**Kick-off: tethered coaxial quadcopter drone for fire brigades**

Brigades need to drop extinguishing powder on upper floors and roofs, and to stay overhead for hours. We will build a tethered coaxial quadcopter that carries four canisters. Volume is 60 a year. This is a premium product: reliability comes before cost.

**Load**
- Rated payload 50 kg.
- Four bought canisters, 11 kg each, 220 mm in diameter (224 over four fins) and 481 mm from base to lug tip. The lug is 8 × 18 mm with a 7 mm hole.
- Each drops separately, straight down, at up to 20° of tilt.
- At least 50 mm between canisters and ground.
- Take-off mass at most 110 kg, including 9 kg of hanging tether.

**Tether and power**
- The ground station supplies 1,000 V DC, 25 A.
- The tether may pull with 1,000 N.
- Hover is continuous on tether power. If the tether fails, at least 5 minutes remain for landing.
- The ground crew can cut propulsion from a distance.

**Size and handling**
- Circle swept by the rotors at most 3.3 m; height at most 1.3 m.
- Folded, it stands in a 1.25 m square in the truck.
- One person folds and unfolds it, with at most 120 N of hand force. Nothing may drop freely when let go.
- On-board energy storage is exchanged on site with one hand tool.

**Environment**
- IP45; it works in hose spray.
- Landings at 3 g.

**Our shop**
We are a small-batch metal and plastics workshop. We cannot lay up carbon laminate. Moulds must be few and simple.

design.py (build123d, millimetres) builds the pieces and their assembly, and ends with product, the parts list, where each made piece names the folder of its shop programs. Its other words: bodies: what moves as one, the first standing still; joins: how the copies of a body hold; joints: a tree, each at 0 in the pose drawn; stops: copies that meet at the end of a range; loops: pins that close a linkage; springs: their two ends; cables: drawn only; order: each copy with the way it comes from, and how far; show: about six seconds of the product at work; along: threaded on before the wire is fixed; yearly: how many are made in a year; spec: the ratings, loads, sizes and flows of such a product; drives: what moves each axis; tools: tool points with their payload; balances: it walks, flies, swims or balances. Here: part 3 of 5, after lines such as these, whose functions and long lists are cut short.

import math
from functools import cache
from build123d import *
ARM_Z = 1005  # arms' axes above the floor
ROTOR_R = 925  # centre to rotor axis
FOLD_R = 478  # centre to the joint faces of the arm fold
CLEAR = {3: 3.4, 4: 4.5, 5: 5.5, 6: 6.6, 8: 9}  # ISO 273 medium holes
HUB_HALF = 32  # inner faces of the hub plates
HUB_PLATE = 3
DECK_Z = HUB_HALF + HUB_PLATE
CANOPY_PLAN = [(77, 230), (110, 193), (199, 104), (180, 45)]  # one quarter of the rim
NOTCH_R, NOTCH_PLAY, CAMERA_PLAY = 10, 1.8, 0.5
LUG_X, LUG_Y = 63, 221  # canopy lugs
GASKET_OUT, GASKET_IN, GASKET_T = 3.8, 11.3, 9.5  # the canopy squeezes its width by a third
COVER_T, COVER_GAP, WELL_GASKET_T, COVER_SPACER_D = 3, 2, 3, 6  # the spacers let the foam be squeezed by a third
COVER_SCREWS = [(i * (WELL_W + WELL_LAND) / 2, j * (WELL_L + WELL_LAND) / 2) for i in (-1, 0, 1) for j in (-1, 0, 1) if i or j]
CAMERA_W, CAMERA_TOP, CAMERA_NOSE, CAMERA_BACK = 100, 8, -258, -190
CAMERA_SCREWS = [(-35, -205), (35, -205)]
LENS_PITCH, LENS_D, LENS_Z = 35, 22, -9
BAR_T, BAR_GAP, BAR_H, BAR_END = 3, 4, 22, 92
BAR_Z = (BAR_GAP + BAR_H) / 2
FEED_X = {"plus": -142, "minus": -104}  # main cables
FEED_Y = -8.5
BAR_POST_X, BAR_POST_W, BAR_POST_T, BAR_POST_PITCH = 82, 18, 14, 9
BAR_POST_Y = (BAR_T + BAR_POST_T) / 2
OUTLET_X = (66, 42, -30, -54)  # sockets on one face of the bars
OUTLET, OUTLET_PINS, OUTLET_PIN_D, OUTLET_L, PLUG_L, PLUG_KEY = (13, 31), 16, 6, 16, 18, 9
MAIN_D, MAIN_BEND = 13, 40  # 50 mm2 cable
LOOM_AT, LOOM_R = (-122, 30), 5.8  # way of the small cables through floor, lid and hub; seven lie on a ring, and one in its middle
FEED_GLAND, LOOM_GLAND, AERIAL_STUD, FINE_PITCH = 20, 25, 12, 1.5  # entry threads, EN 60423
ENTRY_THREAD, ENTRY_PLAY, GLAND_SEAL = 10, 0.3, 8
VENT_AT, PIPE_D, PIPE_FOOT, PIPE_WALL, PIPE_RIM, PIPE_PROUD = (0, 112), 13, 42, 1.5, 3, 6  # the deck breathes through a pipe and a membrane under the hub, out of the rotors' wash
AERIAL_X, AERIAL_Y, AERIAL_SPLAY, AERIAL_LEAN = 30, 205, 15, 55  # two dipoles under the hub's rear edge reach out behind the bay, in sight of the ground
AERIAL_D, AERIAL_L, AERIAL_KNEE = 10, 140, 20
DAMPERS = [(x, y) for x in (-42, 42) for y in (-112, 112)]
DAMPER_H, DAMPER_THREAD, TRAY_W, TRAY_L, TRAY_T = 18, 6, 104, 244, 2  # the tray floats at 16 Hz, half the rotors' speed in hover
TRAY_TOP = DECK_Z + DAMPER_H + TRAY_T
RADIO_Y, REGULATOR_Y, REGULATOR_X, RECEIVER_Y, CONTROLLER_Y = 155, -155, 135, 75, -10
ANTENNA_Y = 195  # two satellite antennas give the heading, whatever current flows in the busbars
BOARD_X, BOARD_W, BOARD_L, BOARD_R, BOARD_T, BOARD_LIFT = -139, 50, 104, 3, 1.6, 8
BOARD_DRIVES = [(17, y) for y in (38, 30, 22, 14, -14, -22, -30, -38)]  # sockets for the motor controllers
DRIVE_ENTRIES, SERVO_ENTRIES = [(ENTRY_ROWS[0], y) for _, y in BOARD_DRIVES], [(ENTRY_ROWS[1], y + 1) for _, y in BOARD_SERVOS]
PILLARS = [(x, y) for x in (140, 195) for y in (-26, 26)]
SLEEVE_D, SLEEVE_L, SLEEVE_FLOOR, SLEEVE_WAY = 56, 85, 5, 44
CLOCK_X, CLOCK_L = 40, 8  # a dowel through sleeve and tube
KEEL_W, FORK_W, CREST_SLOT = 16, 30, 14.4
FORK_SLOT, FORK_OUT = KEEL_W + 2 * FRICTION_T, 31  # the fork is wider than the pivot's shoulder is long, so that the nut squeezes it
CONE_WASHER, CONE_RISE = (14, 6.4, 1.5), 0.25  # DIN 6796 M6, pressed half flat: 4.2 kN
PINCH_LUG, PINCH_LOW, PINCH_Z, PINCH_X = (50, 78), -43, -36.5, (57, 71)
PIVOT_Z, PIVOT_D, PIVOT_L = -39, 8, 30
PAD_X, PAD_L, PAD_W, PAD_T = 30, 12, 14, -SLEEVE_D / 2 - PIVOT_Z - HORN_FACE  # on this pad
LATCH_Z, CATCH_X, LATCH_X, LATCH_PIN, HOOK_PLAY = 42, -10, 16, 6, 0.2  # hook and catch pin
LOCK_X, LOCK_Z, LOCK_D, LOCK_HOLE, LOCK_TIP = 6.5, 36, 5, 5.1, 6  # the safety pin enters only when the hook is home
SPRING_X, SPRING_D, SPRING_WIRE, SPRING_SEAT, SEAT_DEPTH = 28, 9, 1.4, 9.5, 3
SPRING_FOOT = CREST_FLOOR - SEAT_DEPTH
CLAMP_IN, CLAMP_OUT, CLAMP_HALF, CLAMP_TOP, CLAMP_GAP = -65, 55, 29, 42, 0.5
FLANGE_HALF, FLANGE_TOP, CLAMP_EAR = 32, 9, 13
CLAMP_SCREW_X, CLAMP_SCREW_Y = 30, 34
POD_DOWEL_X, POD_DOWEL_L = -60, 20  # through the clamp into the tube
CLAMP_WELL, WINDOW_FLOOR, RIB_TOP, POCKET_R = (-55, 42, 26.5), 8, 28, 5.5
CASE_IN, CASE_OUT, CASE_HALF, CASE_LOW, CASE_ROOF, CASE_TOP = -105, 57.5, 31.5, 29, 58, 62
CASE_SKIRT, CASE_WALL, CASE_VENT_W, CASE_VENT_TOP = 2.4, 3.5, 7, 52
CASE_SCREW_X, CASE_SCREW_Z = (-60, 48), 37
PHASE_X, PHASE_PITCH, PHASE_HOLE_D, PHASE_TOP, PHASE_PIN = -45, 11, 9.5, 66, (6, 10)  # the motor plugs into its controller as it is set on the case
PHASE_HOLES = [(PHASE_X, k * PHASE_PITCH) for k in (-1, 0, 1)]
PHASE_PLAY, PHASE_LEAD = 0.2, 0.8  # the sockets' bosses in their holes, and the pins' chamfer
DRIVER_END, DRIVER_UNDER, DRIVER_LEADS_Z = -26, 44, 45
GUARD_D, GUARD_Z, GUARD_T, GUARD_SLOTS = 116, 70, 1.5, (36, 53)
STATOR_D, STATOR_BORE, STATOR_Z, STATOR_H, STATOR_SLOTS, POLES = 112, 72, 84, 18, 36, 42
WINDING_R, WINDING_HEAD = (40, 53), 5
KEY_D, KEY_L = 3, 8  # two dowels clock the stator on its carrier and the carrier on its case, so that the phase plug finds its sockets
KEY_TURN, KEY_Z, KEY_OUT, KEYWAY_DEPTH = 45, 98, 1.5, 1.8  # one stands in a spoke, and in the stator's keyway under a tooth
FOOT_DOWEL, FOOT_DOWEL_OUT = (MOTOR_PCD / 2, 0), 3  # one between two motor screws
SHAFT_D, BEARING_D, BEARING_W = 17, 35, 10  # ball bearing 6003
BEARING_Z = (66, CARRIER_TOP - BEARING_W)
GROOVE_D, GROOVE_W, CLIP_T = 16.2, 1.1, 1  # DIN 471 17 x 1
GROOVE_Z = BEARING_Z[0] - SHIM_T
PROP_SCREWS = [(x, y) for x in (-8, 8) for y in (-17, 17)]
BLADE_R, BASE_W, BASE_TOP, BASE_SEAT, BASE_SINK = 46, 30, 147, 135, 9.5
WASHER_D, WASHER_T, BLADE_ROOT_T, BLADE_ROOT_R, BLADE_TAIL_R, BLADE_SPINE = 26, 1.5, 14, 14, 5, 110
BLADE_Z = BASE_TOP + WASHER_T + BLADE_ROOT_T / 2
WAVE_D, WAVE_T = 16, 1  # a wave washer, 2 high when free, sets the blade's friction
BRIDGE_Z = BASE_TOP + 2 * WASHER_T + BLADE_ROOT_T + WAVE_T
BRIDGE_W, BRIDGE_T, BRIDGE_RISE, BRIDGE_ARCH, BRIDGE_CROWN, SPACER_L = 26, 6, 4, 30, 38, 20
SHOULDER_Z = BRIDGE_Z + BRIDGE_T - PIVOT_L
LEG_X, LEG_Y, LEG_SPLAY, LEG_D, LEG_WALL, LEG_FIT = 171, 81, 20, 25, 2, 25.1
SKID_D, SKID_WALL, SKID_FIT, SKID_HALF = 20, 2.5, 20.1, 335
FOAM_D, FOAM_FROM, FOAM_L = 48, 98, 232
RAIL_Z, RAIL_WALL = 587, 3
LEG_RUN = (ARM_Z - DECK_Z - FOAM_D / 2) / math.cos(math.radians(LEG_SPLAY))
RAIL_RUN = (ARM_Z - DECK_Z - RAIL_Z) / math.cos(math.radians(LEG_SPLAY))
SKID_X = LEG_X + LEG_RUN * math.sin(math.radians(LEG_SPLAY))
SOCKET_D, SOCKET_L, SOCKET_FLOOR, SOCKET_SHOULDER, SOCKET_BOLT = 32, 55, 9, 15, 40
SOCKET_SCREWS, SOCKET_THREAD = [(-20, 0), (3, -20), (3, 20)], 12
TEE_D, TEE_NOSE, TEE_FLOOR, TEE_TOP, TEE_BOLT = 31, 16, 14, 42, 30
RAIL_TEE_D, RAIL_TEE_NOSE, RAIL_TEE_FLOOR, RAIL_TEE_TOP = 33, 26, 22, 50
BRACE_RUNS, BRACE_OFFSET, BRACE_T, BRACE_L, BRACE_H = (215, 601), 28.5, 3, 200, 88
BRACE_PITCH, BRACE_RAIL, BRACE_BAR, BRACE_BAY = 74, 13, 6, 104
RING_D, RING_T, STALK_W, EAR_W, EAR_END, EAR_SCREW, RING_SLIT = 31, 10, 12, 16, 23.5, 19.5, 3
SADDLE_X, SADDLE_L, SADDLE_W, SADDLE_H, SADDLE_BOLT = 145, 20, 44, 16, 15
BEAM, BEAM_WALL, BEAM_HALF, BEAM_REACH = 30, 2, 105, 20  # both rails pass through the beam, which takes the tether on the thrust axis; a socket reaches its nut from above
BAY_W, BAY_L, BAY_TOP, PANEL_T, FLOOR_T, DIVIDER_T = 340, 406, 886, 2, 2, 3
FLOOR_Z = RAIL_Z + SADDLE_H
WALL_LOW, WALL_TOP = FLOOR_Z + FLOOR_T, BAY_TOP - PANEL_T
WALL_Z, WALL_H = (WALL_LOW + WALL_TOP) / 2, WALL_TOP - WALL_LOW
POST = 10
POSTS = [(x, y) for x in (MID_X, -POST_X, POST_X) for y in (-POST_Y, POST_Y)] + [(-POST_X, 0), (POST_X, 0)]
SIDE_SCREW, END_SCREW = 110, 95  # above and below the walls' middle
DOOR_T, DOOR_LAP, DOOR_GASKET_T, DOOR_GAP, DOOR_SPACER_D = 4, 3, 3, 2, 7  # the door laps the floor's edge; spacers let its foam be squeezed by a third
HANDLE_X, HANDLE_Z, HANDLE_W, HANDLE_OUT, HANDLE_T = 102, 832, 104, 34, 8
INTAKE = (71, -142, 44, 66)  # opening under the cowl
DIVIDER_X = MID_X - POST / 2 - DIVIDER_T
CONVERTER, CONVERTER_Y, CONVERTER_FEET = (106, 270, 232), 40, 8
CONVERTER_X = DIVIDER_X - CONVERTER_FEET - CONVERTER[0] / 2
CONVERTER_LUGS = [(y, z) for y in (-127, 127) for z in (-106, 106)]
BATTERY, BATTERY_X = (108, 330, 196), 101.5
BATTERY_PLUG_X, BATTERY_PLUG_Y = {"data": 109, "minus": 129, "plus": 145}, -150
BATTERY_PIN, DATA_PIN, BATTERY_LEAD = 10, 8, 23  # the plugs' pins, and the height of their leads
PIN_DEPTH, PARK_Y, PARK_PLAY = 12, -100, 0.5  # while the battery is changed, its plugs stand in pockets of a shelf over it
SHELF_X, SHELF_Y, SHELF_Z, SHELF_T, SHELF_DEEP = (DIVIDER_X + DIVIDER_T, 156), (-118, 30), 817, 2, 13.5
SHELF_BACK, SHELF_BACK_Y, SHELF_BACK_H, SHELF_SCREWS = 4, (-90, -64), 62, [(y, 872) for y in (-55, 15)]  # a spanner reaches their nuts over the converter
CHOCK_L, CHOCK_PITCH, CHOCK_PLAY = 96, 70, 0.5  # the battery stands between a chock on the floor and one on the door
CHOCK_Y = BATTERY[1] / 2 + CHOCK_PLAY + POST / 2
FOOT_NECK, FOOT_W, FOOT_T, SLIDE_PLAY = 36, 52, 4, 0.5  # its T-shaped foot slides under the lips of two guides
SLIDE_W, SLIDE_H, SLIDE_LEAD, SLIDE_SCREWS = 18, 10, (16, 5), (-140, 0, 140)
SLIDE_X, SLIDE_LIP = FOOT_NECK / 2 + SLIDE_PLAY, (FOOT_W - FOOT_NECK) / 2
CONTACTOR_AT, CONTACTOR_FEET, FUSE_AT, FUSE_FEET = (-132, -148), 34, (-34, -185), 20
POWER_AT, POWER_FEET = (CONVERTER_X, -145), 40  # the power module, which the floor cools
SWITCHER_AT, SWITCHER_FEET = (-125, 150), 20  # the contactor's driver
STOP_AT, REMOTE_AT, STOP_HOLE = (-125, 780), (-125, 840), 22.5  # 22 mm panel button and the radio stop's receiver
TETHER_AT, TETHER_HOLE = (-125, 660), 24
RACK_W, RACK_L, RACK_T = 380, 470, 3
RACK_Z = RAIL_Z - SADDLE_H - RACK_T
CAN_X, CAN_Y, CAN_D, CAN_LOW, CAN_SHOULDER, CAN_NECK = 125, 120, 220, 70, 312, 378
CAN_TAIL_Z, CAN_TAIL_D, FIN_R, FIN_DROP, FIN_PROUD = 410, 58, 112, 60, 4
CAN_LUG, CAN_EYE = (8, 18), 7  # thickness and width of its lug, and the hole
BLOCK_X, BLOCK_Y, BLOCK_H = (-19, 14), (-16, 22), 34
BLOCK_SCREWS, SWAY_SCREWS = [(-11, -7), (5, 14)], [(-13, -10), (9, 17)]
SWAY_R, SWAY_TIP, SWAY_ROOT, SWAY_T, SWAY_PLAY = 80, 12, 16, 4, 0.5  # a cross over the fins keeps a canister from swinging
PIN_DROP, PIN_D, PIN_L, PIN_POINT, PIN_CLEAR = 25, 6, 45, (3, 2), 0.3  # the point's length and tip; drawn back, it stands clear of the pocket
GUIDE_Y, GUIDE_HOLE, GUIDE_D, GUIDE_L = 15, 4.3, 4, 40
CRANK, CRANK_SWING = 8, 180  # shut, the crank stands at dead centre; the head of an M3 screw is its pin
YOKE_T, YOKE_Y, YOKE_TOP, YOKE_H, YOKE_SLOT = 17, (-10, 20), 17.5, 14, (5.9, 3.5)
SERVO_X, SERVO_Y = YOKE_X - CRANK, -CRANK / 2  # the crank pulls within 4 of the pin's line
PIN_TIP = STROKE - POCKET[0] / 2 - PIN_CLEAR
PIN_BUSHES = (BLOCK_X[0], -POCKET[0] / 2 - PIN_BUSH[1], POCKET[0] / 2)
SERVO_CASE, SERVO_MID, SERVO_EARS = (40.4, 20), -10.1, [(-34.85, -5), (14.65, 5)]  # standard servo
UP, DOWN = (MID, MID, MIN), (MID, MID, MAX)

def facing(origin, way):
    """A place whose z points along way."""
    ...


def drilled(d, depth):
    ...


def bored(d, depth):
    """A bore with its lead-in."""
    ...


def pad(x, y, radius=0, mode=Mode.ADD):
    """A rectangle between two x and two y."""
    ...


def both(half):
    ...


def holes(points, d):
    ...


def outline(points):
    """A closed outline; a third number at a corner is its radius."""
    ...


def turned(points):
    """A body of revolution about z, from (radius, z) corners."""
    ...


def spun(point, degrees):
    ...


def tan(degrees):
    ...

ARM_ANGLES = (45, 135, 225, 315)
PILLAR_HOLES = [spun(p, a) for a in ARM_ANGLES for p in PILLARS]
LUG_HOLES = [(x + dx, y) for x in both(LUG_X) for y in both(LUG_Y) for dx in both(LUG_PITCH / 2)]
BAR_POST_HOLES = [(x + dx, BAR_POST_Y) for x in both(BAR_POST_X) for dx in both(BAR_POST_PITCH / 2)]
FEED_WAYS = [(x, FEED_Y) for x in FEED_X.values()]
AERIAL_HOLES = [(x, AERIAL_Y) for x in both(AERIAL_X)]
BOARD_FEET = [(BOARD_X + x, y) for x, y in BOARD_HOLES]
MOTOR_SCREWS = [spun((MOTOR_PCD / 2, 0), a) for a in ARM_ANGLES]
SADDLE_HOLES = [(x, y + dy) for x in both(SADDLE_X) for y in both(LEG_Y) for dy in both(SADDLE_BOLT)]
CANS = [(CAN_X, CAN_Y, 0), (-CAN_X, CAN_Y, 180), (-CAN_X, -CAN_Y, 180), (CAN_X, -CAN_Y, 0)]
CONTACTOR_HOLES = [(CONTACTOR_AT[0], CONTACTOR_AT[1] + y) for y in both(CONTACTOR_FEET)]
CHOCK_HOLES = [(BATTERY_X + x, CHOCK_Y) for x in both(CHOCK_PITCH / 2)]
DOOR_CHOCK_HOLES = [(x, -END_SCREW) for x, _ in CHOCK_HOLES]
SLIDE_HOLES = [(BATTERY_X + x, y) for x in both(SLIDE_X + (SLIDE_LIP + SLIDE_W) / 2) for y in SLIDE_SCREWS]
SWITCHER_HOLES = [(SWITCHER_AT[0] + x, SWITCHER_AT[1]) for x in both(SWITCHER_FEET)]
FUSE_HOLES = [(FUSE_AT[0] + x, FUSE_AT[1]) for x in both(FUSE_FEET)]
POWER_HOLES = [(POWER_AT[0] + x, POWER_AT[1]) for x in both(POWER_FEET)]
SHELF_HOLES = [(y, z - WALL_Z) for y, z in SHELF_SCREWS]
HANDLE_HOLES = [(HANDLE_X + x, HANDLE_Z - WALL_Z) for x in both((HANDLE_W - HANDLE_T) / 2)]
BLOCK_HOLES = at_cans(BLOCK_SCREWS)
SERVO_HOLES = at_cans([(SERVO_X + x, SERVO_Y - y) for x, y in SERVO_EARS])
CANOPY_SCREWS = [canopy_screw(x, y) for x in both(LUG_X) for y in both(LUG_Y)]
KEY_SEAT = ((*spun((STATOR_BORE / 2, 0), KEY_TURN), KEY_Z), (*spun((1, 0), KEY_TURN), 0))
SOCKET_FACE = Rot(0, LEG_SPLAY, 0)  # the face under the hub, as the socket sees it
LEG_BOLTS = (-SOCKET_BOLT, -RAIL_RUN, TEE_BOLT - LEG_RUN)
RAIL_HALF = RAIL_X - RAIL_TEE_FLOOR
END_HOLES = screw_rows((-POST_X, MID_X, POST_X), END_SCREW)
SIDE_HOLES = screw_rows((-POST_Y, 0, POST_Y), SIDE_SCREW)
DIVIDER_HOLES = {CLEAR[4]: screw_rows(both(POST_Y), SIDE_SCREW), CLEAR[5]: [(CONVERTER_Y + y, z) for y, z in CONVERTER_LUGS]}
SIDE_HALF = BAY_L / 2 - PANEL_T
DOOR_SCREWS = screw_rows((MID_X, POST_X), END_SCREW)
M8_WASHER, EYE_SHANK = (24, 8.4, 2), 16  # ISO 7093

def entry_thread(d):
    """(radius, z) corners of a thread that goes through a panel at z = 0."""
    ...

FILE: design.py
@cache
def make_phase_plug():
    """The stator's three ends are potted in it, set from the keyway; it hangs through a slot of the guard."""
    with BuildPart() as plug:
        with BuildSketch(Plane.XY.offset(PHASE_TOP)):
            with Locations((PHASE_X, 0)):
                SlotCenterToCenter(2 * PHASE_PITCH, PHASE_HOLE_D, rotation=90)
        extrude(amount=STATOR_Z - WINDING_HEAD - PHASE_TOP)
        with Locations(*[(x, y, PHASE_TOP) for x, y in PHASE_HOLES]):
            Cylinder(PHASE_PIN[0] / 2, PHASE_PIN[1], align=DOWN)
        chamfer(plug.edges().group_by(Axis.Z)[0], PHASE_LEAD)
    return plug.part


DRIVER_PORT = Plane(origin=(DRIVER_END, 0, DRIVER_LEADS_Z), x_dir=(0, 0, 1), z_dir=(1, 0, 0)).location


@cache
def make_motor_controller():
    half = CASE_HALF - CASE_WALL - 0.3
    with BuildPart() as driver:
        for end, low in ((DRIVER_END, DRIVER_UNDER), (CLAMP_IN - 1, CASE_LOW + 7)):
            with BuildSketch(Plane.XY.offset(low)):
                pad((CASE_IN + CASE_WALL + 0.3, end), both(half), POCKET_R)
            extrude(amount=CASE_ROOF - low)
        extrude(DRIVER_PORT * plug_outline(), OUTLET_L, dir=(-1, 0, 0))  # the socket for power and pulse
        extrude(DRIVER_PORT * plug_outline(1), PLUG_KEY, dir=(-1, 0, 0), mode=Mode.SUBTRACT)
        with Locations(*[(x, y, PHASE_TOP) for x, y in PHASE_HOLES]):  # sealed sockets for the motor, which float by 0.5 in their bosses
            Cylinder((PHASE_HOLE_D - PHASE_PLAY) / 2, PHASE_TOP - CASE_ROOF, align=DOWN)
            bored(PHASE_PIN[0] + 0.1, PHASE_PIN[1] + 0.5)
    return driver.part


def module(width, length, high, radius=4):
    """A cased module that stands on z = 0."""
    with BuildPart(mode=Mode.PRIVATE) as case:
        with BuildSketch():
            RectangleRounded(width, length, radius)
        extrude(amount=high)
        chamfer(case.edges().group_by(Axis.Z)[-1], 1)
    return case.part


PORT, PORT_Z, PORT_PITCH, PORT_X = 4, 9, 12, 18  # a plug stands out, its height, its pitch, its place off the middle
DATA_PORT_Y = 27  # the flight controller's plug for the power module


def ports(points, way, width=9, high=5):
    """Keyed plugs in a module's wall or top."""
    with Locations(*[Plane(origin=p, x_dir=(way[2] - way[1], way[0], 0), z_dir=way).location for p in points]):
        Box(width, high, PORT, align=UP)


CONTROLLER, RADIO, REGULATOR, RECEIVER, ANTENNA, SWITCHER = (54, 76, 16), (72, 46, 20), (72, 46, 18), (54, 40, 16), (25, 25, 13), (64, 50, 24)


@cache
def make_flight_controller():
    case = module(*CONTROLLER)
    with BuildPart() as unit:
        add(case)
        ports([(-CONTROLLER[0] / 2, 0, PORT_Z)], (-1, 0, 0), 30)
        ports([(x, CONTROLLER[1] / 2, PORT_Z) for x in (0, PORT_X)], (0, 1, 0))
        ports([(PORT_X, -CONTROLLER[1] / 2, PORT_Z)], (0, -1, 0))
        ports([(-PORT_X, CONTROLLER[1] / 2, PORT_Z)], (0, 1, 0))
        ports([(CONTROLLER[0] / 2, PORT_X, PORT_Z)], (1, 0, 0))
        ports([(-CONTROLLER[0] / 2, DATA_PORT_Y, PORT_Z)], (-1, 0, 0))
    return unit.part


@cache
def make_radio():
    case = module(*RADIO)
    with BuildPart() as unit:
        add(case)
        with Locations((0, 0, RADIO[2])):
            with PolarLocations(11, 8):
                Box(10, 4, 3, mode=Mode.SUBTRACT)  # fan grille
        ports([(RADIO[0] / 2, y, PORT_Z) for y in (-PORT_PITCH, 0, PORT_PITCH)], (1, 0, 0))
        ports([(-RADIO[0] / 2, y, PORT_Z) for y in both(PORT_PITCH)], (-1, 0, 0), 5)  # for its aerials
    return unit.part


@cache
def make_radio_aerial():
    """Its stud, with the coaxial socket, goes through a plate at z = 0; the dipole leans toward -y."""
    foot = AERIAL_STUD / 2 + 3
    with BuildPart() as aerial:
        turned([(0, -ENTRY_THREAD), *entry_thread(AERIAL_STUD), (foot, 0), (foot, 5), (AERIAL_D / 2 + 1, 8), (AERIAL_D / 2 + 1, AERIAL_KNEE), (0, AERIAL_KNEE)])
        with Locations((0, 0, AERIAL_KNEE)):
            Cylinder(AERIAL_D / 2 + 2, AERIAL_D + 4, rotation=(0, 90, 0))
        with BuildPart(mode=Mode.PRIVATE) as dipole:
            turned([(0, 0), (AERIAL_D / 2, 0), (AERIAL_D / 2 - 1, AERIAL_L, 3), (0, AERIAL_L)])
        with Locations(Pos(0, 0, AERIAL_KNEE) * Rot(AERIAL_LEAN, 0, 0)):
            add(dipole.part)
    return aerial.part


@cache
def make_regulator():
    case = module(*REGULATOR)
    with BuildPart() as unit:
        add(case)
        with Locations((0, 0, REGULATOR[2])):
            with GridLocations(8, 0, 7, 1):
                Box(4, REGULATOR[1] - 10, 8, mode=Mode.SUBTRACT)  # fins
        ports([(-REGULATOR[0] / 2, y, PORT_Z) for y in (0, PORT_PITCH)], (-1, 0, 0))
        ports([(REGULATOR[0] / 2, y, PORT_Z) for y in both(PORT_PITCH)], (1, 0, 0))
    return unit.part


@cache
def make_receiver():
    case = module(*RECEIVER)
    with BuildPart() as unit:
        add(case)
        ports([(0, -RECEIVER[1] / 2, PORT_Z)], (0, -1, 0))
        ports([(-RECEIVER[0] / 2, y, PORT_Z) for y in both(PORT_PITCH)], (-1, 0, 0), 5)
    return unit.part


@cache
def make_antenna():
    case = module(*ANTENNA)
    with BuildPart() as unit:
        add(case)
        ports([(-ANTENNA[0] / 2, 0, PORT_Z)], (-1, 0, 0), 5)
    return unit.part


SWITCHER_PORTS = [(x, -SWITCHER[1] / 2, z) for z in (7, 17) for x in (-22, -7, 7, 22)]
SWITCHER_OUTLET = (-22, -15, SWITCHER[2])  # 12 V for the radio stop


@cache
def make_contactor_driver():
    case = module(*SWITCHER)
    with BuildPart() as unit:
        add(case)
        ports(SWITCHER_PORTS, (0, -1, 0))
        ports([SWITCHER_OUTLET], (0, 0, 1))
        with Locations(*[facing((x, 0, 0), (0, 0, -1)) for x in both(SWITCHER_FEET)]):
            drilled(4, 10)
    return unit.part


def nose_face():
    """The camera's nose from the front: x across, y up."""
    w, low = CAMERA_W / 2 + 8, 2 - HUB_HALF
    return outline([(-w, low, 12), (w, low, 12), (w, CAMERA_TOP - 4, 14), (22, CAMERA_TOP + 8, 40), (-22, CAMERA_TOP + 8, 40), (-w, CAMERA_TOP - 4, 14)])


@cache
def make_camera():
    wall = -CANOPY_PLAN[0][1] - 1
    with BuildPart() as camera:
        with BuildSketch(Plane.XZ.offset(-CAMERA_BACK)):
            pad(both(CAMERA_W / 2), (-HUB_HALF, CAMERA_TOP), NOTCH_R)
        extrude(amount=CAMERA_BACK - wall)
        extrude(Plane.XZ.offset(-wall) * nose_face(), wall - CAMERA_NOSE, taper=6)
        with Locations(*[facing((k * LENS_PITCH, CAMERA_NOSE, LENS_Z), (0, -1, 0)) for k in (-1, 0, 1)]):
            drilled(LENS_D, 4)
        with Locations(*[facing((x, y, -HUB_HALF), (0, 0, -1)) for x, y in CAMERA_SCREWS]):
            drilled(4, 10)
        ports([(0, CAMERA_BACK, LENS_Z)], (0, 1, 0), 14)
    return camera.part


@cache
def make_lens():
    with BuildPart() as lens:
        turned([(0, -4), (LENS_D / 2, -4), (LENS_D / 2, 2, 5), (0, 4)])
    return lens.part


def plug_outline(inset=0):
    """Two cut corners key it."""
    w, h = (size / 2 - inset for size in OUTLET)
    return outline([(-w, -h), (w, -h), (w, h - 3), (w - 3, h), (3 - w, h), (-w, h - 3)])


@cache
def make_power_socket():
    """It points along z, and its pins go through the busbars."""
    with BuildPart() as socket:
        extrude(plug_outline(), OUTLET_L)
        extrude(Pos(0, 0, OUTLET_L) * plug_outline(1), -PLUG_KEY, mode=Mode.SUBTRACT)
        with Locations(*[(0, y) for y in both(OUTLET_PINS / 2)]):
            Cylinder(OUTLET_PIN_D / 2, BAR_T + 1, align=DOWN)
    return socket.part


@cache
def make_power_plug():
    with BuildPart() as plug:
        Box(*OUTLET, PLUG_L, align=UP)
        extrude(plug_outline(0.98), -PLUG_KEY)
    return plug.part


LUG_PALM, LUG_BARREL, LUG_REACH = 3.5, 9, 40


@cache
def make_cable_lug():
    """Its palm lies on z = 0; the barrel points to -y."""
    with BuildPart() as lug:
        with BuildSketch():
            pad(both(7), (-LUG_BARREL - 2, 0))
            Circle(8)
            holes([(0, 0)], 8.4)
        extrude(amount=LUG_PALM)
        with Locations(facing((0, -LUG_BARREL, -FEED_Y - BAR_T / 2), (0, -1, 0))):
            Cylinder(MAIN_D / 2, LUG_REACH - LUG_BARREL, align=UP)  # it enters the gland with its cable
    return lug.part


TERMINAL = 8  # how far a sleeved terminal stands out
CONVERTER_FRONT = -CONVERTER[1] / 2
CONVERTER_TERMINALS = {"out minus": (0, 91), "out plus": (0, 45), "battery minus": (-2, 68), "data": (-19, -45)}
CONVERTER_SOCKETS = {"driver": (30, -70), "tether": (40, -15)}  # keyed plugs in its side

@cache
def make_converter():
    width, length, high = CONVERTER
    with BuildPart() as unit:
        Box(width, length, high)
        chamfer(unit.faces().sort_by(Axis.X)[0].edges(), 6)
        with Locations(*[facing((width / 2, y, z), (1, 0, 0)) for y, z in CONVERTER_LUGS]):
            Cylinder(7, CONVERTER_FEET, align=UP)
            with Locations((0, 0, CONVERTER_FEET)):
                drilled(5, 12)
        with Locations(*[facing((2, length / 2, z), (0, 1, 0)) for z in (-74, 0, 74)]):  # fans behind their grilles
            with PolarLocations(22, 6):
                Box(22, 10, 8, mode=Mode.SUBTRACT)
        with Locations(*[(0, CONVERTER_FRONT, z) for z in (-96, -80, -10, 6)]):  # air inlets
            Box(70, 8, 8, mode=Mode.SUBTRACT)
        with Locations(*[facing((x, CONVERTER_FRONT, z), (0, -1, 0)) for x, z in CONVERTER_TERMINALS.values()]):
            Cylinder(9, TERMINAL, align=UP)
        with Locations(*[facing((-width / 2, y, z), (-1, 0, 0)) for y, z in CONVERTER_SOCKETS.values()]):
            Cylinder(6, TERMINAL, align=UP)
    return unit.part


BATTERY_PLUG, DATA_PLUG = (15, 34, 30), (12, 20, 28)
GRIP_W, GRIP_Z, GRIP_LEG, GRIP_BAR, GRIP_OUT = 24, (32, 168), 22, 9, BAY_L / 2 + DOOR_GAP - POST - CHOCK_PLAY - BATTERY[1] / 2


@cache
def make_battery():
    width, length, high = BATTERY
    belly, front = SLIDE_H + SLIDE_PLAY, -length / 2
    with BuildPart() as battery:
        with Locations((0, 0, belly)):
            Box(width, length, high - belly, align=UP)
        chamfer(battery.edges().filter_by(Axis.Z), 5)
        Box(FOOT_NECK, length, belly, align=UP)
        Box(FOOT_W, length, FOOT_T, align=UP)
        with BuildSketch(Plane.YZ):  # the handle; the door's chock bears on its lower leg
            pad((front - GRIP_OUT, front + GRIP_BAR), GRIP_Z, 4)
            pad((front - GRIP_OUT + GRIP_BAR, front), (GRIP_Z[0] + GRIP_LEG, GRIP_Z[1] - GRIP_LEG), 6, Mode.SUBTRACT)
        extrude(amount=GRIP_W / 2, both=True)
        for name, x in BATTERY_PLUG_X.items():
            with Locations((x - BATTERY_X, BATTERY_PLUG_Y, high)):
                drilled((DATA_PIN if name == "data" else BATTERY_PIN) - 0.02, PIN_DEPTH)
    return battery.part


@cache
def make_angled_plug(size, pin):
    """Its lead leaves along y."""
    with BuildPart() as plug:
        Box(*size, align=UP)
        fillet(plug.edges().filter_by(Axis.Y), 3)
        Cylinder(pin / 2, PIN_DEPTH, align=DOWN)
    return plug.part


POWER, POWER_STUDS = (108, 44, 26), {"out": -38, "converter": 0, "battery": 38}
POWER_PORTS = [(x, 16, POWER[2]) for x in (-45, -32, -19, 19)]  # outlet, flight controller, converter, battery


@cache
def make_power_module():
    case = module(*POWER)
    with BuildPart() as unit:
        add(case)
        with Locations(*[(x, 0, POWER[2]) for x in POWER_STUDS.values()]):
            Cylinder(8, TERMINAL, align=UP)
        ports(POWER_PORTS, (0, 0, 1))
        with Locations(*[facing((x, 0, 0), (0, 0, -1)) for x in both(POWER_FEET)]):
            drilled(4, 10)
    return unit.part


CONTACTOR_H, CONTACTOR_FOOT, CONTACTOR_STUDS, STUD, COIL_PORT, FUSE_H, FUSE_STUDS = 68, 8, 14, (18, 16), (0, 27, 40), 26, 30  # a stud in its boot: across, high
STUD_COLLAR, STUD_L, STUD_TONGUE, STUD_FUSE = 3, 13, 1, (14, (11, 46), 10)  # a small fuse's holder: across, from and to, high
STUD_RIB, STUD_RIB_Y = (2, 4, 8), 13.5


@cache
def make_contactor():
    with BuildPart() as unit:
        Cylinder(28, CONTACTOR_H, align=UP)
        with BuildSketch():
            SlotCenterToCenter(2 * CONTACTOR_FEET, 14, rotation=90)
            holes([(0, y) for y in both(CONTACTOR_FEET)], 5.7)
        extrude(amount=CONTACTOR_FOOT)
        with Locations(*[(x, 0, CONTACTOR_H) for x in both(CONTACTOR_STUDS)]):
            Cylinder(STUD[0] / 2, STUD_COLLAR, align=UP)
            Cylinder(4, STUD_L, align=UP)
            with Locations(*[(x, STUD_RIB_Y) for x in both((STUD_FUSE[0] + STUD_RIB[0] + ENTRY_PLAY) / 2)]):  # barriers, which keep what lies on a stud from turning
                Box(*STUD_RIB, align=UP)
        ports([COIL_PORT], (0, 1, 0))
    return unit.part


@cache
def make_stud_fuse():
    """Its tongue lies on the stud, so that no lead comes before the fuse."""
    across, (near, far), high = STUD_FUSE
    with BuildPart() as holder:
        with BuildSketch():
            Circle(8)
            pad(both(5), (0, near))
            holes([(0, 0)], 8.4)
        extrude(amount=STUD_TONGUE)
        with BuildSketch():
            pad(both(across / 2), (near, far), 2)
        extrude(amount=high)
    return holder.part


@cache
def make_stud_nut():
    with BuildPart() as nut:
        with BuildSketch():
            RegularPolygon(STUD[0] / 2, 6, major_radius=False, rotation=30)
        extrude(amount=STUD[1] - STUD_COLLAR - STUD_TONGUE)
        Cylinder(4, STUD_L - STUD_COLLAR, align=UP, mode=Mode.SUBTRACT)
    return nut.part


@cache
def make_fuse():
    case = module(2 * FUSE_STUDS + 24, 28, FUSE_H)
    with BuildPart() as unit:
        add(case)
        with Locations(*[(x, 0, FUSE_H) for x in both(FUSE_STUDS)]):
            Cylinder(8, TERMINAL, align=UP)
        with Locations(*[facing((x, 0, 0), (0, 0, -1)) for x in both(FUSE_FEET)]):
            drilled(4, 10)
    return unit.part


STOP_BACK, TETHER_BACK = 42, 22


@cache
def make_stop_button():
    """Its flange lies on z = 0."""
    with BuildPart() as button:
        turned([(0, -STOP_BACK), (10, -STOP_BACK), (10, -14), (11, -14), (11, 0), (14.5, 0), (14.5, 6), (8, 6), (8, 12), (15, 12), (15, 22, 5), (0, 22)])
    return button.part


@cache
def make_stop_receiver():
    """It sits in a button's hole, with its aerial outside."""
    with BuildPart() as receiver:
        turned([(0, -STOP_BACK), (10, -STOP_BACK), (10, -14), (11, -14), (11, 0), (14.5, 0), (14.5, 8, 3), (4, 8), (4, 26, 3), (0, 26)])
    return receiver.part


@cache
def make_tether_socket():
    with BuildPart() as socket:
        turned([(0, -TETHER_BACK), (9, -TETHER_BACK), (9, -14), (12, -14), (12, 0), (17, 0), (17, 3), (13, 3), (13, 18), (10, 18), (10, 5), (0, 5)])
        with Locations(*[(x, 0, 5) for x in both(4.5)]):
            Cylinder(1.8, 9, align=UP)
        with Locations((0, 10, 5)):
            Box(3, 3, 13, align=UP)  # key
    return socket.part


@cache
def make_panel_nut(d):
    with BuildPart() as nut:
        with BuildSketch():
            RegularPolygon(d / 2 + 3, 6, major_radius=False)
            holes([(0, 0)], d)
        extrude(amount=5)
    return nut.part


SERVO_UP, SERVO_DOWN, SERVO_EAR, SERVO_COLLAR, HORN_Z = 10, 26.7, 2.5, 11.6, (14, 17)


@cache
def make_servo_case():
    """Its ears lie on z = 0 and its output points along z."""
    with BuildPart() as case:
        with Locations((SERVO_MID, 0, -SERVO_DOWN)):
            Box(*SERVO_CASE, SERVO_UP + SERVO_DOWN, align=UP)
        fillet(case.edges().filter_by(Axis.Z), 1)
        with BuildSketch():
            with Locations((SERVO_MID, 0)):
                RectangleRounded(54.5, SERVO_CASE[1], 1.6)
            holes([(x, side * y) for x, y in SERVO_EARS for side in (1, -1)], 3.2)
        extrude(amount=SERVO_EAR)
        Cylinder(6.5, SERVO_COLLAR, align=UP)
        with Locations((0, 0, SERVO_COLLAR)):
            drilled(6, 2)
    return case.part


@cache
def make_servo_output():
    """The spline with its aluminium arm."""
    with BuildPart() as output:
        with Locations((0, 0, SERVO_COLLAR - 2)):
            Cylinder(2.95, 4, align=UP)
        with Locations((0, 0, SERVO_COLLAR + 0.5)):
            Cylinder(5, HORN_Z[1] - SERVO_COLLAR - 0.5, align=UP)
        with BuildSketch(Plane.XY.offset(HORN_Z[0] - 1)):
            with Locations((CRANK / 2, 0)):
                SlotCenterToCenter(CRANK, 8)
            holes([(CRANK, 0)], 3)
        extrude(amount=HORN_Z[1] - HORN_Z[0] + 1)
    return output.part


@cache
def make_canister():
    """z from the floor; the lug lies across x."""
    r, tail, low, pin, fins = CAN_D / 2, CAN_TAIL_D / 2, CAN_TAIL_Z, RACK_Z - PIN_DROP, RACK_Z - BLOCK_H - SWAY_T - SWAY_PLAY
    top, (thick, wide) = fins - FIN_PROUD, CAN_LUG
    with BuildPart() as can:
        with BuildSketch(Plane.XZ):
            with BuildLine():
                Polyline((tail - 4, CAN_NECK), (tail - 4, low), (tail, low), (tail, top), (0, top), (0, CAN_LOW), (r - 55, CAN_LOW))
                RadiusArc((r - 55, CAN_LOW), (r, CAN_LOW + 55), -55)
                Line((r, CAN_LOW + 55), (r, CAN_SHOULDER))
                Spline((r, CAN_SHOULDER), (r - 28, CAN_NECK - 17), (tail - 4, CAN_NECK), tangents=((0, 1), (-1, 0.1)))
            make_face()
        revolve(axis=Axis.Z)
        fin = [(tail - 5, top), (tail + FIN_PROUD, top), (tail + 3 * FIN_PROUD, fins), (FIN_R, fins), (FIN_R, fins - FIN_DROP), (tail + 3, low - 8), (tail - 5, low - 8)]
        for plane in (Plane.XZ, Plane.YZ):
            extrude(plane * outline(fin + [(-x, z) for x, z in fin[::-1]]), 1.5, both=True)
        with BuildPart() as lug:
            extrude(Plane.YZ * outline([(-wide / 2, top), (wide / 2, top), (wide / 2, pin + 8, 8), (-wide / 2, pin + 8, 8)]), thick / 2, both=True)
            chamfer([edge for edge in lug.edges() if abs(edge.center().X) > 1 and edge.center().Z > top + 1], 1.5)
            cross = facing((0, 0, pin + (PIN_D - CAN_EYE) / 2), (1, 0, 0))
            with Locations(cross):
                Cylinder(CAN_EYE / 2, thick, mode=Mode.SUBTRACT)
    return can.part


# ================================================================ places
OVER = Rot(180, 0, 0)
HUB = Pos(0, 0, ARM_Z)
DECK = Pos(0, 0, ARM_Z + DECK_Z)
ARMS = [HUB * Rot(0, 0, a) for a in ARM_ANGLES]
HINGES = [arm * Pos(FOLD_R, 0, 0) for arm in ARMS]
DRIVES = [arm * Pos(ROTOR_R, 0, 0) * Rot(flip, 0, 0) for arm in ARMS for flip in (0, 180)]  # upper, lower
PIVOTS = [drive * Rot(0, 0, turn) * Pos(BLADE_R, 0, 0) for drive in DRIVES for turn in both(90)]
SIDES = [Rot(0, 0, turn) * Pos(LEG_X, 0, ARM_Z - DECK_Z) * Rot(0, -LEG_SPLAY, 0) for turn in (0, 180)]
LEGS = [Pos(0, y, 0) * side for y in both(LEG_Y) for side in SIDES]
LEG_CROSSINGS = list(zip(LEG_BOLTS, (SOCKET_D, RAIL_TEE_D, TEE_D)))
BRACE_CLAMPS = [leg * Pos(0, 0, -run - step) * Rot(0 if k in (0, 3) else 180, 0, 0) for k, leg in enumerate(LEGS) for run in BRACE_RUNS for step in both(BRACE_PITCH / 2)]
BRACES = [side * Plane(origin=(-BRACE_OFFSET, 0, -run), x_dir=(0, 1, 0), z_dir=(-1, 0, 0)).location for side in SIDES for run in BRACE_RUNS]
SKIDS = [Pos(x, 0, FOAM_D / 2) for x in both(SKID_X)[::-1]]
RELEASES = [Pos(x, y, RACK_Z) * Rot(0, 0, a) for x, y, a in CANS]
SERVOS = [release * Pos(SERVO_X, SERVO_Y, 0) * OVER for release in RELEASES]
OUTLETS = [HUB * Rot(0, 0, turn) * Pos(x, BAR_T / 2, 0) * Rot(90, 0, 0) * Rot(0, 180, 0) for turn in (0, 180) for x in OUTLET_X]
FEEDS = [HUB * Pos(FEED_X[pole], -BAR_T / 2, z) * Rot(90, 0, 0) for pole, z in (("plus", BAR_Z), ("minus", -BAR_Z))]
SIDE_PANELS = [Rot(0, 0, turn) * Plane.YZ.offset(BAY_W / 2 - PANEL_T).location * Pos(0, WALL_Z) for turn in (0, 180)]
FRONT, DOOR, REAR = (Plane.XZ.offset(y).location * Pos(0, WALL_Z) for y in (SIDE_HALF, BAY_L / 2 + DOOR_GAP, -BAY_L / 2))
DIVIDER = Plane.YZ.offset(DIVIDER_X).location * Pos(0, WALL_Z)
STOP, REMOTE, TETHER = (facing((x, BAY_L / 2, z), (0, 1, 0)) for x, z in (STOP_AT, REMOTE_AT, TETHER_AT))
REGULATORS = [DECK * Pos(0, REGULATOR_Y), DECK * Pos(REGULATOR_X, 0) * Rot(0, 0, 90)]  # for the releases, for the flight
RIM = HUB * Pos(0, 0, -HUB_HALF)
ANCHOR = Pos(0, 0, RAIL_Z - BEAM / 2)
STUDS = [Pos(CONTACTOR_AT[0] + x, CONTACTOR_AT[1], WALL_LOW + CONTACTOR_H + STUD_COLLAR) for x in both(CONTACTOR_STUDS)]
BATTERY_TOP = WALL_LOW + BATTERY[2]


def above(points, z):
    return [Pos(x, y, z) for x, y in points]


def below(points, z):
    return [Pos(x, y, z) * OVER for x, y in points]


def on(frames, *places):
    return [frame * place for frame in frames for place in places]


def across(x, y, z):
    """Its z points along +y."""
    return facing((x, y, z), (0, 1, 0))


AT = {
    "Lower plate": [HUB * Pos(0, 0, -DECK_Z)],
    "Upper plate": [HUB * Pos(0, 0, HUB_HALF)],
    "Canopy": [HUB],
    "Canopy gasket": [DECK],
    "Side gasket": [RIM, RIM * Rot(0, 0, 180)],
    "Rear gasket": [RIM],
    "Front gasket": [RIM, RIM * Pos(0, 0, GASKET_T) * Rot(0, 180, 0)],
    "Canopy lug": [HUB * Rot(0, 0, turn) * Pos(x, LUG_Y, -HUB_HALF) for turn in (0, 180) for x in both(LUG_X)],
    "Canopy screw": on([HUB], *[facing(*screw) for screw in CANOPY_SCREWS]),
    "Plate screw": below(LUG_HOLES + CAMERA_SCREWS + BAR_POST_HOLES, ARM_Z - DECK_Z),
    "Feed gland": below(FEED_WAYS, ARM_Z - DECK_Z) + above(FEED_WAYS, BAY_TOP),
    "Feed gland nut": above(FEED_WAYS, ARM_Z - HUB_HALF) + below(FEED_WAYS, WALL_TOP),
    "Loom gland": [Pos(*LOOM_AT, ARM_Z - DECK_Z) * Rot(0, 0, 90) * OVER, Pos(*LOOM_AT, BAY_TOP)],
    "Loom gland nut": above([LOOM_AT], ARM_Z - HUB_HALF) + below([LOOM_AT], WALL_TOP),
    "Membrane vent": below([VENT_AT], ARM_Z - DECK_Z),
    "Vent nut": above([VENT_AT], ARM_Z - HUB_HALF),
    "Static pipe": above([VENT_AT], ARM_Z - HUB_HALF),
    "Radio aerial": [Pos(x, y, ARM_Z - DECK_Z) * Rot(0, 0, -math.copysign(AERIAL_SPLAY, x)) * OVER for x, y in AERIAL_HOLES],
    "Aerial nut": above(AERIAL_HOLES, ARM_Z - HUB_HALF),
    "Camera": [HUB],
    "Lens": [HUB * facing((k * LENS_PITCH, CAMERA_NOSE, LENS_Z), (0, -1, 0)) for k in (-1, 0, 1)],
    "Plus busbar": [HUB * Pos(0, BAR_T / 2, BAR_Z) * Rot(90, 0, 0)],
    "Minus busbar": [HUB * Pos(0, BAR_T / 2, -BAR_Z) * Rot(90, 0, 0)],
    "Busbar post": [HUB * Pos(x, BAR_POST_Y, -HUB_HALF) for x in both(BAR_POST_X)],
    "Busbar screw": [HUB * facing((x, -BAR_T / 2, z), (0, -1, 0)) for x in both(BAR_POST_X) for z in both(BAR_Z)],
    "Power socket": OUTLETS,
    "Power plug": on(OUTLETS, Pos(0, 0, OUTLET_L)),
    "Cable lug": FEEDS,
    "Lug bolt": on(FEEDS, Pos(0, 0, LUG_PALM)),
    "Lug nut": on(FEEDS, Pos(0, 0, -BAR_T) * OVER),
    "Well gasket": [DECK],
    "Cover spacer": above(COVER_SCREWS, ARM_Z + DECK_Z),
    "Well cover": [DECK * Pos(0, 0, COVER_GAP)],
    "Cover screw": above(COVER_SCREWS, ARM_Z + DECK_Z + COVER_GAP + COVER_T),
    "Lead seal": [DECK],
    "Damper": above(DAMPERS, ARM_Z + DECK_Z),
    "Damper screw": below(DAMPERS, ARM_Z + HUB_HALF),
    "Avionics tray": [DECK * Pos(0, 0, DAMPER_H)],
    "Tray screw": above(DAMPERS, ARM_Z + TRAY_TOP),
    "Flight controller": [HUB * Pos(0, CONTROLLER_Y, TRAY_TOP)],
    "Satellite receiver": [HUB * Pos(0, RECEIVER_Y, TRAY_TOP)],
    "Radio": [DECK * Pos(0, RADIO_Y)],
    "Regulator": REGULATORS,
    "Antenna": above([(0, y) for y in both(ANTENNA_Y)], ARM_Z + DECK_Z),
    "Standoff": above(BOARD_FEET, ARM_Z + DECK_Z),
    "Standoff screw": below(BOARD_FEET, ARM_Z + HUB_HALF),
    "Signal board": [DECK * Pos(BOARD_X, 0, BOARD_LIFT)],
    "Board screw": above(BOARD_FEET, ARM_Z + DECK_Z + BOARD_LIFT + BOARD_T),
    "Arm root": ARMS,
    "Root seal": ARMS,
    "Pillar": above(PILLAR_HOLES, ARM_Z),
    "Pillar screw": below(PILLAR_HOLES, ARM_Z - DECK_Z) + above(PILLAR_HOLES, ARM_Z + DECK_Z),
    "Inner hinge": HINGES,
    "Outer hinge": HINGES,
    "Root pinch screw": on(HINGES, *[across(-x, KEEL_W / 2, PINCH_Z) for x in PINCH_X]),
    "Tube pinch screw": on(HINGES, *[across(x, KEEL_W / 2, PINCH_Z) for x in PINCH_X]),
    "Root dowel": on(HINGES, across(-CLOCK_X, SLEEVE_D / 2 - CLOCK_L, 0)),
    "Tube dowel": on(HINGES, across(CLOCK_X, SLEEVE_D / 2 - CLOCK_L, 0)),
    "Fold pad": on(HINGES, Pos(-PAD_X, 0, -SLEEVE_D / 2) * OVER),
    "Pivot bush": on(HINGES, across(0, 0, PIVOT_Z)),
    "Friction washer": on(HINGES, *[facing((0, y, PIVOT_Z), (0, y, 0)) for y in both(KEEL_W / 2)]),
    "Pivot screw": on(HINGES, across(0, FORK_OUT / 2 - PIVOT_L, PIVOT_Z)),
    "Pivot washer": on(HINGES, across(0, -FORK_OUT / 2, PIVOT_Z) * OVER),
    "Pivot nut": on(HINGES, across(0, -FORK_OUT / 2 - CONE_WASHER[2] - CONE_RISE, PIVOT_Z) * OVER),
    "Catch pin": on(HINGES, across(CATCH_X, -FORK_W / 2, LATCH_Z)),
    "Lever pin": on(HINGES, across(LATCH_X, -FORK_W / 2, LATCH_Z)),
    "Latch lever": on(HINGES, Rot(90, 0, 0)),
    "Latch spring": on(HINGES, Pos(SPRING_X, 0, SPRING_FOOT)),
    "Safety pin": on(HINGES, across(LOCK_X, FORK_W / 2, LOCK_Z)),
    "Arm tube": on(HINGES, Pos(SLEEVE_FLOOR, 0, 0) * Rot(0, 90, 0)),
    "End cap": on(DRIVES[::2], facing((CLAMP_OUT, 0, 0), (1, 0, 0))),
    "Tube clamp": DRIVES,
    "Pod dowel": on(DRIVES, Pos(POD_DOWEL_X, 0, CLAMP_TOP - POD_DOWEL_L)),
    "Clamp screw": on(DRIVES, *above([(x, CLAMP_SCREW_Y) for x in both(CLAMP_SCREW_X)], FLANGE_TOP)),
    "Controller case": DRIVES,
    "Case screw": on(DRIVES, *[facing((x, y, CASE_SCREW_Z), (0, y, 0)) for y in both(CASE_HALF) for x in CASE_SCREW_X]),
    "Motor controller": DRIVES,
    "Controller plug": on(DRIVES, DRIVER_PORT),
    "Motor screw": on(DRIVES, *below(MOTOR_SCREWS, CASE_ROOF)),
    "Stator carrier": DRIVES,
    "Stator dowel": on(DRIVES, facing(*KEY_SEAT) * Pos(0, 0, KEY_OUT - KEY_L)),
    "Carrier dowel": on(DRIVES, Pos(*FOOT_DOWEL, CASE_TOP - FOOT_DOWEL_OUT)),
    "Winding guard": on(DRIVES, Pos(0, 0, GUARD_Z)),
    "Stator": DRIVES,
    "Windings": DRIVES,
    "Phase plug": DRIVES,
    "Bearing outer ring": on(DRIVES, *[Pos(0, 0, z) for z in BEARING_Z]),
    "Bearing inner ring": on(DRIVES, *[Pos(0, 0, z) for z in BEARING_Z]),
    "Bearing spacer": on(DRIVES, Pos(0, 0, BEARING_Z[0] + BEARING_W)),
    "Shim": on(DRIVES, Pos(0, 0, GROOVE_Z)),
    "Circlip": on(DRIVES, Pos(0, 0, GROOVE_Z - CLIP_T)),
    "Motor shaft": DRIVES,
    "Bell cap": DRIVES,
    "Flux ring": DRIVES,
    "Magnets": DRIVES,
    "Clamp base": DRIVES,
    "Propeller screw": on(DRIVES, *above(PROP_SCREWS, BASE_SEAT)),
    "Blade washer": on(PIVOTS, Pos(0, 0, BASE_TOP), Pos(0, 0, BRIDGE_Z - WAVE_T - WASHER_T)),
    "Wave washer": on(PIVOTS, Pos(0, 0, BRIDGE_Z - WAVE_T)),
    "Upper blade": on([pivot for k, pivot in enumerate(PIVOTS) if k % 4 < 2], Pos(0, 0, BLADE_Z)),
    "Lower blade": on([pivot for k, pivot in enumerate(PIVOTS) if k % 4 > 1], Pos(0, 0, BLADE_Z) * OVER),
    "Blade tang": on(PIVOTS, Pos(0, 0, BLADE_Z)),
    "Blade bush": on(PIVOTS, Pos(0, 0, BLADE_Z)),
    "Bridge spacer": on(DRIVES, Pos(0, 0, BASE_TOP)),
    "Clamp bridge": DRIVES,
    "Blade screw": on(PIVOTS, Pos(0, 0, SHOULDER_Z)),
    "Bridge screw": on(DRIVES, Pos(0, 0, BRIDGE_Z + BRIDGE_T + BRIDGE_RISE)),
    "Leg": LEGS,
    "Leg socket": LEGS,
    "Socket screw": on(LEGS, *on([SOCKET_FACE], *above(SOCKET_SCREWS, HUB_PLATE))),
    "Rail tee": on(LEGS, Pos(0, 0, -RAIL_RUN) * Rot(0, LEG_SPLAY - 90, 0)),
    "Skid tee": on(LEGS, Pos(0, 0, -LEG_RUN)),
    "Leg bolt": on(LEGS, *[across(0, d / 2, z) for z, d in LEG_CROSSINGS]),
    "Leg nut": on(LEGS, *[across(0, -d / 2, z) * OVER for z, d in LEG_CROSSINGS]),
    "Rail": [facing((-RAIL_HALF, y, RAIL_Z), (1, 0, 0)) for y in both(LEG_Y)],
    "Anchor beam": [Pos(0, 0, RAIL_Z) * Rot(-90, 0, 0)],
    "Beam grommet": [facing((side * (BEAM / 2 - BEAM_WALL), LOOM_AT[1], RAIL_Z), (side, 0, 0)) for side in (-1, 1)],
    "Anchor eye": [ANCHOR * OVER],
    "Anchor washer": [ANCHOR * Pos(0, 0, BEAM_WALL)],
    "Anchor nut": [ANCHOR * Pos(0, 0, BEAM_WALL + M8_WASHER[2])],
    "Skid": on(SKIDS, across(0, -SKID_HALF, 0)),
    "Skid sleeve": on(SKIDS, *[facing((0, y, 0), (0, y, 0)) for y in both(FOAM_FROM)]),
    "Skid plug": on(SKIDS, *[facing((0, y, 0), (0, y, 0)) for y in both(SKID_HALF)]),
    "Brace clamp": BRACE_CLAMPS,
    "Brace pinch screw": on(BRACE_CLAMPS, facing((EAR_W / 2, EAR_SCREW, 0), (1, 0, 0))),
    "Lattice brace": BRACES,
    "Brace screw": on(BRACE_CLAMPS, facing((-BRACE_OFFSET - BRACE_T, 0, 0), (-1, 0, 0))),
    "Rail saddle": [Pos(x, y, RAIL_Z) * Rot(flip, 0, 0) for flip in (0, 180) for x in both(SADDLE_X) for y in both(LEG_Y)],
    "Saddle bolt": above(SADDLE_HOLES, WALL_LOW),
    "Saddle nut": below(SADDLE_HOLES, RACK_Z),
    "Bay floor": [Pos(0, 0, FLOOR_Z)],
    "Bay post": above(POSTS, WALL_Z),
    "Floor screw": below(POSTS + FUSE_HOLES + POWER_HOLES + SWITCHER_HOLES + SLIDE_HOLES, FLOOR_Z),
    "Floor screen": [Pos(CONVERTER_X, 0, WALL_LOW)],
    "Battery guide": [Pos(BATTERY_X, 0, WALL_LOW + SLIDE_H) * Rot(0, 0, turn) * Pos(SLIDE_X, 0, 0) * OVER for turn in (0, 180)],
    "Battery chock": on([Pos(BATTERY_X, CHOCK_Y, WALL_LOW + POST / 2), DOOR * Pos(BATTERY_X, -END_SCREW, -POST / 2)], Plane.YZ.location),
    "Chock screw": below(CHOCK_HOLES, FLOOR_Z) + on([DOOR], *above(DOOR_CHOCK_HOLES, DOOR_T)),
    "Contactor bolt": below(CONTACTOR_HOLES, FLOOR_Z),
    "Contactor nut": above(CONTACTOR_HOLES, WALL_LOW + CONTACTOR_FOOT),
    "Floor gland": above([LOOM_AT], WALL_LOW),
    "Floor gland nut": below([LOOM_AT], FLOOR_Z),
    "Divider": [DIVIDER],
    "Divider screw": on([DIVIDER], *below(DIVIDER_HOLES[CLEAR[4]], 0)),
    "Plug shelf": [Pos(0, 0, SHELF_Z)],
    "Shelf screw": on([DIVIDER], *above(SHELF_HOLES, DIVIDER_T + SHELF_BACK)),
    "Shelf nut": on([DIVIDER], *below(SHELF_HOLES, 0)),
    "Converter": [Pos(CONVERTER_X, CONVERTER_Y, WALL_Z)],
    "Converter screw": on([DIVIDER], *above(DIVIDER_HOLES[CLEAR[5]], DIVIDER_T)),
    "Contactor": [Pos(*CONTACTOR_AT, WALL_LOW)],
    "Stud fuse": STUDS,
    "Stud nut": on(STUDS, Pos(0, 0, STUD_TONGUE)),
    "Contactor driver": [Pos(*SWITCHER_AT, WALL_LOW)],
    "Power module": [Pos(*POWER_AT, WALL_LOW)],
    "Fuse": [Pos(*FUSE_AT, WALL_LOW)],
    "Side panel": SIDE_PANELS,
    "Front panel": [FRONT],
    "Rear panel": [REAR],
    "Panel screw": on(SIDE_PANELS, *above(SIDE_HOLES, PANEL_T)) + on([FRONT], *above(END_HOLES[:2], PANEL_T)) + on([REAR], *below(END_HOLES, 0)),
    "Air duct": [REAR * Pos(CONVERTER_X, 0, PANEL_T)],
    "Outlet screen": [REAR * Pos(CONVERTER_X, 0, PANEL_T)],
    "Stop button": [STOP],
    "Stop receiver": [REMOTE],
    "Stop nut": on([STOP, REMOTE], Pos(0, 0, -PANEL_T) * OVER),
    "Bay lid": [Pos(0, 0, WALL_TOP)],
    "Lid screw": above(POSTS, BAY_TOP),
    "Air cowl": [Pos(0, 0, BAY_TOP)],
    "Intake screen": below([INTAKE[:2]], WALL_TOP),
    "Battery": [Pos(BATTERY_X, 0, WALL_LOW)],
    "Battery plug": [Pos(BATTERY_PLUG_X[pole], BATTERY_PLUG_Y, BATTERY_TOP) for pole in ("plus", "minus")],
    "Data plug": [Pos(BATTERY_PLUG_X["data"], BATTERY_PLUG_Y, BATTERY_TOP)],
    "Battery door": [DOOR],
    "Door gasket": [DOOR * Pos(0, 0, -DOOR_GASKET_T)],
    "Door spacer": on([DOOR], *below(DOOR_SCREWS, 0)),
    "Door screw": on([DOOR], *above(DOOR_SCREWS, DOOR_T)),
    "Door handle": [Pos(HANDLE_X, -BAY_L / 2 - DOOR_GAP - DOOR_T, HANDLE_Z)],
    "Handle screw": on([DOOR], *below(HANDLE_HOLES, 0)),
    "Rack plate": [Pos(0, 0, RACK_Z)],
    "Tether socket": [TETHER],
    "Tether socket nut": [TETHER * Pos(0, 0, -PANEL_T) * OVER],
    "Release block": RELEASES,
    "Block screw": above(BLOCK_HOLES, RACK_Z + RACK_T),
    "Pin bush": on(RELEASES, *[facing((x, 0, -PIN_DROP), (1, 0, 0)) for x in PIN_BUSHES]),
    "Sway plate": on(RELEASES, Pos(0, 0, -BLOCK_H - SWAY_T)),
    "Sway screw": on(RELEASES, *below(SWAY_SCREWS, -BLOCK_H - SWAY_T)),
    "Release yoke": RELEASES,

    "Release pin": on(RELEASES, facing((PIN_TIP - PIN_L, 0, -PIN_DROP), (1, 0, 0))),
    "Guide pin": on(RELEASES, facing((BLOCK_X[0] - YOKE_T, GUIDE_Y, -PIN_DROP), (1, 0, 0))),
    "Servo": SERVOS,
    "Servo arm": SERVOS,
    "Crank pin": on(SERVOS, Pos(CRANK, 0, HORN_Z[1])),
    "Servo screw": above(SERVO_HOLES, RACK_Z + RACK_T),
    "Servo nut": below(SERVO_HOLES, RACK_Z - SERVO_EAR),
    "Canister": on(RELEASES, Pos(0, 0, -RACK_Z)),
}


# ================================================================ cables
BEND = 4  # bend radius, in diameters; leads that come into the open are sleeved in black


def point(frame, x=0, y=0, z=0):
    return [round(v, 2) for v in (frame * Pos(x, y, z)).position]


def heading(frame, way=(0, 0, 1)):
    return [round(v, 4) for v in (frame * Pos(*way)).position - frame.position]


def led(corners, bend, body="frame", frame=Location()):
    """Points and headings of a cable that is led round corners."""
    corners = [Vector(c) for c in corners]
    ways = [(b - a).normalized() for a, b in zip(corners, corners[1:])]
    route = [(corners[0], ways[0])]
    for corner, before, after in zip(corners[1:], ways, ways[1:]):
        half = before.get_angle(after) / 2
        cut, rise = bend * tan(half), bend / math.cos(math.radians(half)) - bend
        middle = [(corner + (after - before).normalized() * rise, (before + after).normalized())] if half > 25 else []
        route += [(corner - before * cut, before), *middle, (corner + after * cut, after)]
    route.append((corners[-1], ways[-1]))
    apart = [step for step, after in zip(route, route[1:]) if (after[0] - step[0]).length > 1] + route[-1:]
    return [[body, point(frame, *at), heading(frame, tuple(way))] for at, way in apart]


def cable(d, colour, *runs):
    return {"d": d, "finish": f"{colour} rubber", "through": [step for run in runs for step in run]}


LANE, SIGNAL_LANE, LANE_Z, LANE_FROM, LANE_TO = 5, 12, 4, 112, 290  # the leads' places across the arm; radii where they enter the root and where they lie straight in it
FOLD_FREE = 40  # they bend over this length on each side of the fold
COIL_FROM, COIL_PITCH, COIL_TURNS, COIL_LEAD = 545, 100, 3, 20  # a loose coil in the tube gives 80 mm of slack; the fold takes 45
COIL_R = {"power": 16, "signal": 21}
TURN_X, TURN_R = 45.5, (DRIVER_LEADS_Z - LANE_Z) / 2  # their turn in the motor pod


def coil(y, radius):
    """Points and headings of a lead's coil, by quarter turns."""
    steps, lane, start, route = 4 * COIL_TURNS, math.hypot(y, LANE_Z), math.degrees(math.atan2(LANE_Z, y)), []
    for n in range(steps + 1):
        r, turn, end = lane + (radius - lane) * min(1, n / 3, (steps - n) / 3), start + 90 * n, (n == steps) - (n == 0)
        swell = (radius - lane) / 3 * ((n < 3) - (n > steps - 3))
        way = Vector(1, 0, 0) if end else Vector(COIL_PITCH / 4, *spun((swell, r * math.pi / 2), turn))
        route.append(((COIL_FROM - ROTOR_R + COIL_PITCH * n / 4 + COIL_LEAD * end, *spun((r, 0), turn)), tuple(way.normalized())))
    return route


def into_pod(k, y, radius):
    """Through the fold, along the arm tube and round its end to the plug of motor controller k."""
    body, frame = f"arm {k // 2 + 1}", DRIVES[k]
    fold = [[on_body, point(frame, FOLD_R + x - ROTOR_R, y, LANE_Z), heading(frame, (1, 0, 0))] for on_body, x in zip(("frame", body), both(FOLD_FREE))]
    corners = [(0, y, LANE_Z), (TURN_X, y, LANE_Z), (TURN_X, y, DRIVER_LEADS_Z), (DRIVER_END + PLUG_L, y, DRIVER_LEADS_Z)]
    return fold + [[body, point(frame, *at), heading(frame, way)] for at, way in coil(y, radius)] + led(corners, TURN_R, body, frame)


def in_root(k, radius, y, z):
    return (*spun((radius, y), ARM_ANGLES[k // 2]), z)


def power_lead(k, pole):
    """pole: 1 for plus, -1 for minus. The four leads of an arm make a quarter turn in its root."""
    end, side = (1 if k < 4 else -1), (1 if k % 2 else -1)
    x, z = end * OUTLET_X[k % 4], pole * OUTLET_PINS / 2
    plug = BAR_T / 2 + OUTLET_L + PLUG_L
    corners = [(x, end * plug, z), (x, end * (plug + 15), z), in_root(k, LANE_FROM, side * LANE, z), in_root(k, PILLARS[-1][0], side * LANE, z),
               in_root(k, LANE_TO - 15, pole * LANE, -side * LANE_Z), in_root(k, LANE_TO, pole * LANE, -side * LANE_Z)]
    return cable(6, "red" if pole > 0 else "black", led(corners, 6 * BEND, frame=HUB), into_pod(k, -side * pole * LANE, COIL_R["power"]))


BOARD_PLUGS, BOARD_OVER = DECK_Z + BOARD_LIFT + BOARD_T, 63  # height of the board's sockets and of the leads over them


def board_socket(at, z=BOARD_PLUGS):
    return (BOARD_X + at[0], at[1], z)


def signal_lead(k):
    n, side = (1, 0, 3, 2, 5, 4, 6, 7)[k], (1 if k % 2 else -1)
    socket, entry = BOARD_DRIVES[n], DRIVE_ENTRIES[n]
    y, level = -side * SIGNAL_LANE, 15 + 3 * (k % 4)
    corners = [board_socket(socket), board_socket(socket, BOARD_OVER), (*entry, BOARD_OVER), (*entry, level), in_root(k, LANE_FROM - 25, y, level),
               in_root(k, PILLARS[0][0], y, level), in_root(k, LANE_TO - 15, y, -side * LANE_Z), in_root(k, LANE_TO, y, -side * LANE_Z)]
    return cable(2.5, "white", led(corners, 2.5 * BEND, frame=HUB), into_pod(k, SIGNAL_LANE, COIL_R["signal"]))


def terminal(name):
    x, z = CONVERTER_TERMINALS[name]
    return (CONVERTER_X + x, CONVERTER_Y + CONVERTER_FRONT - TERMINAL, WALL_Z + z)


def converter_socket(name):
    y, z = CONVERTER_SOCKETS[name]
    return (CONVERTER_X - CONVERTER[0] / 2 - TERMINAL, CONVERTER_Y + y, WALL_Z + z)


def power_port(k):
    x, y, z = POWER_PORTS[k]
    return (POWER_AT[0] + x, POWER_AT[1] + y, WALL_LOW + z + PORT)
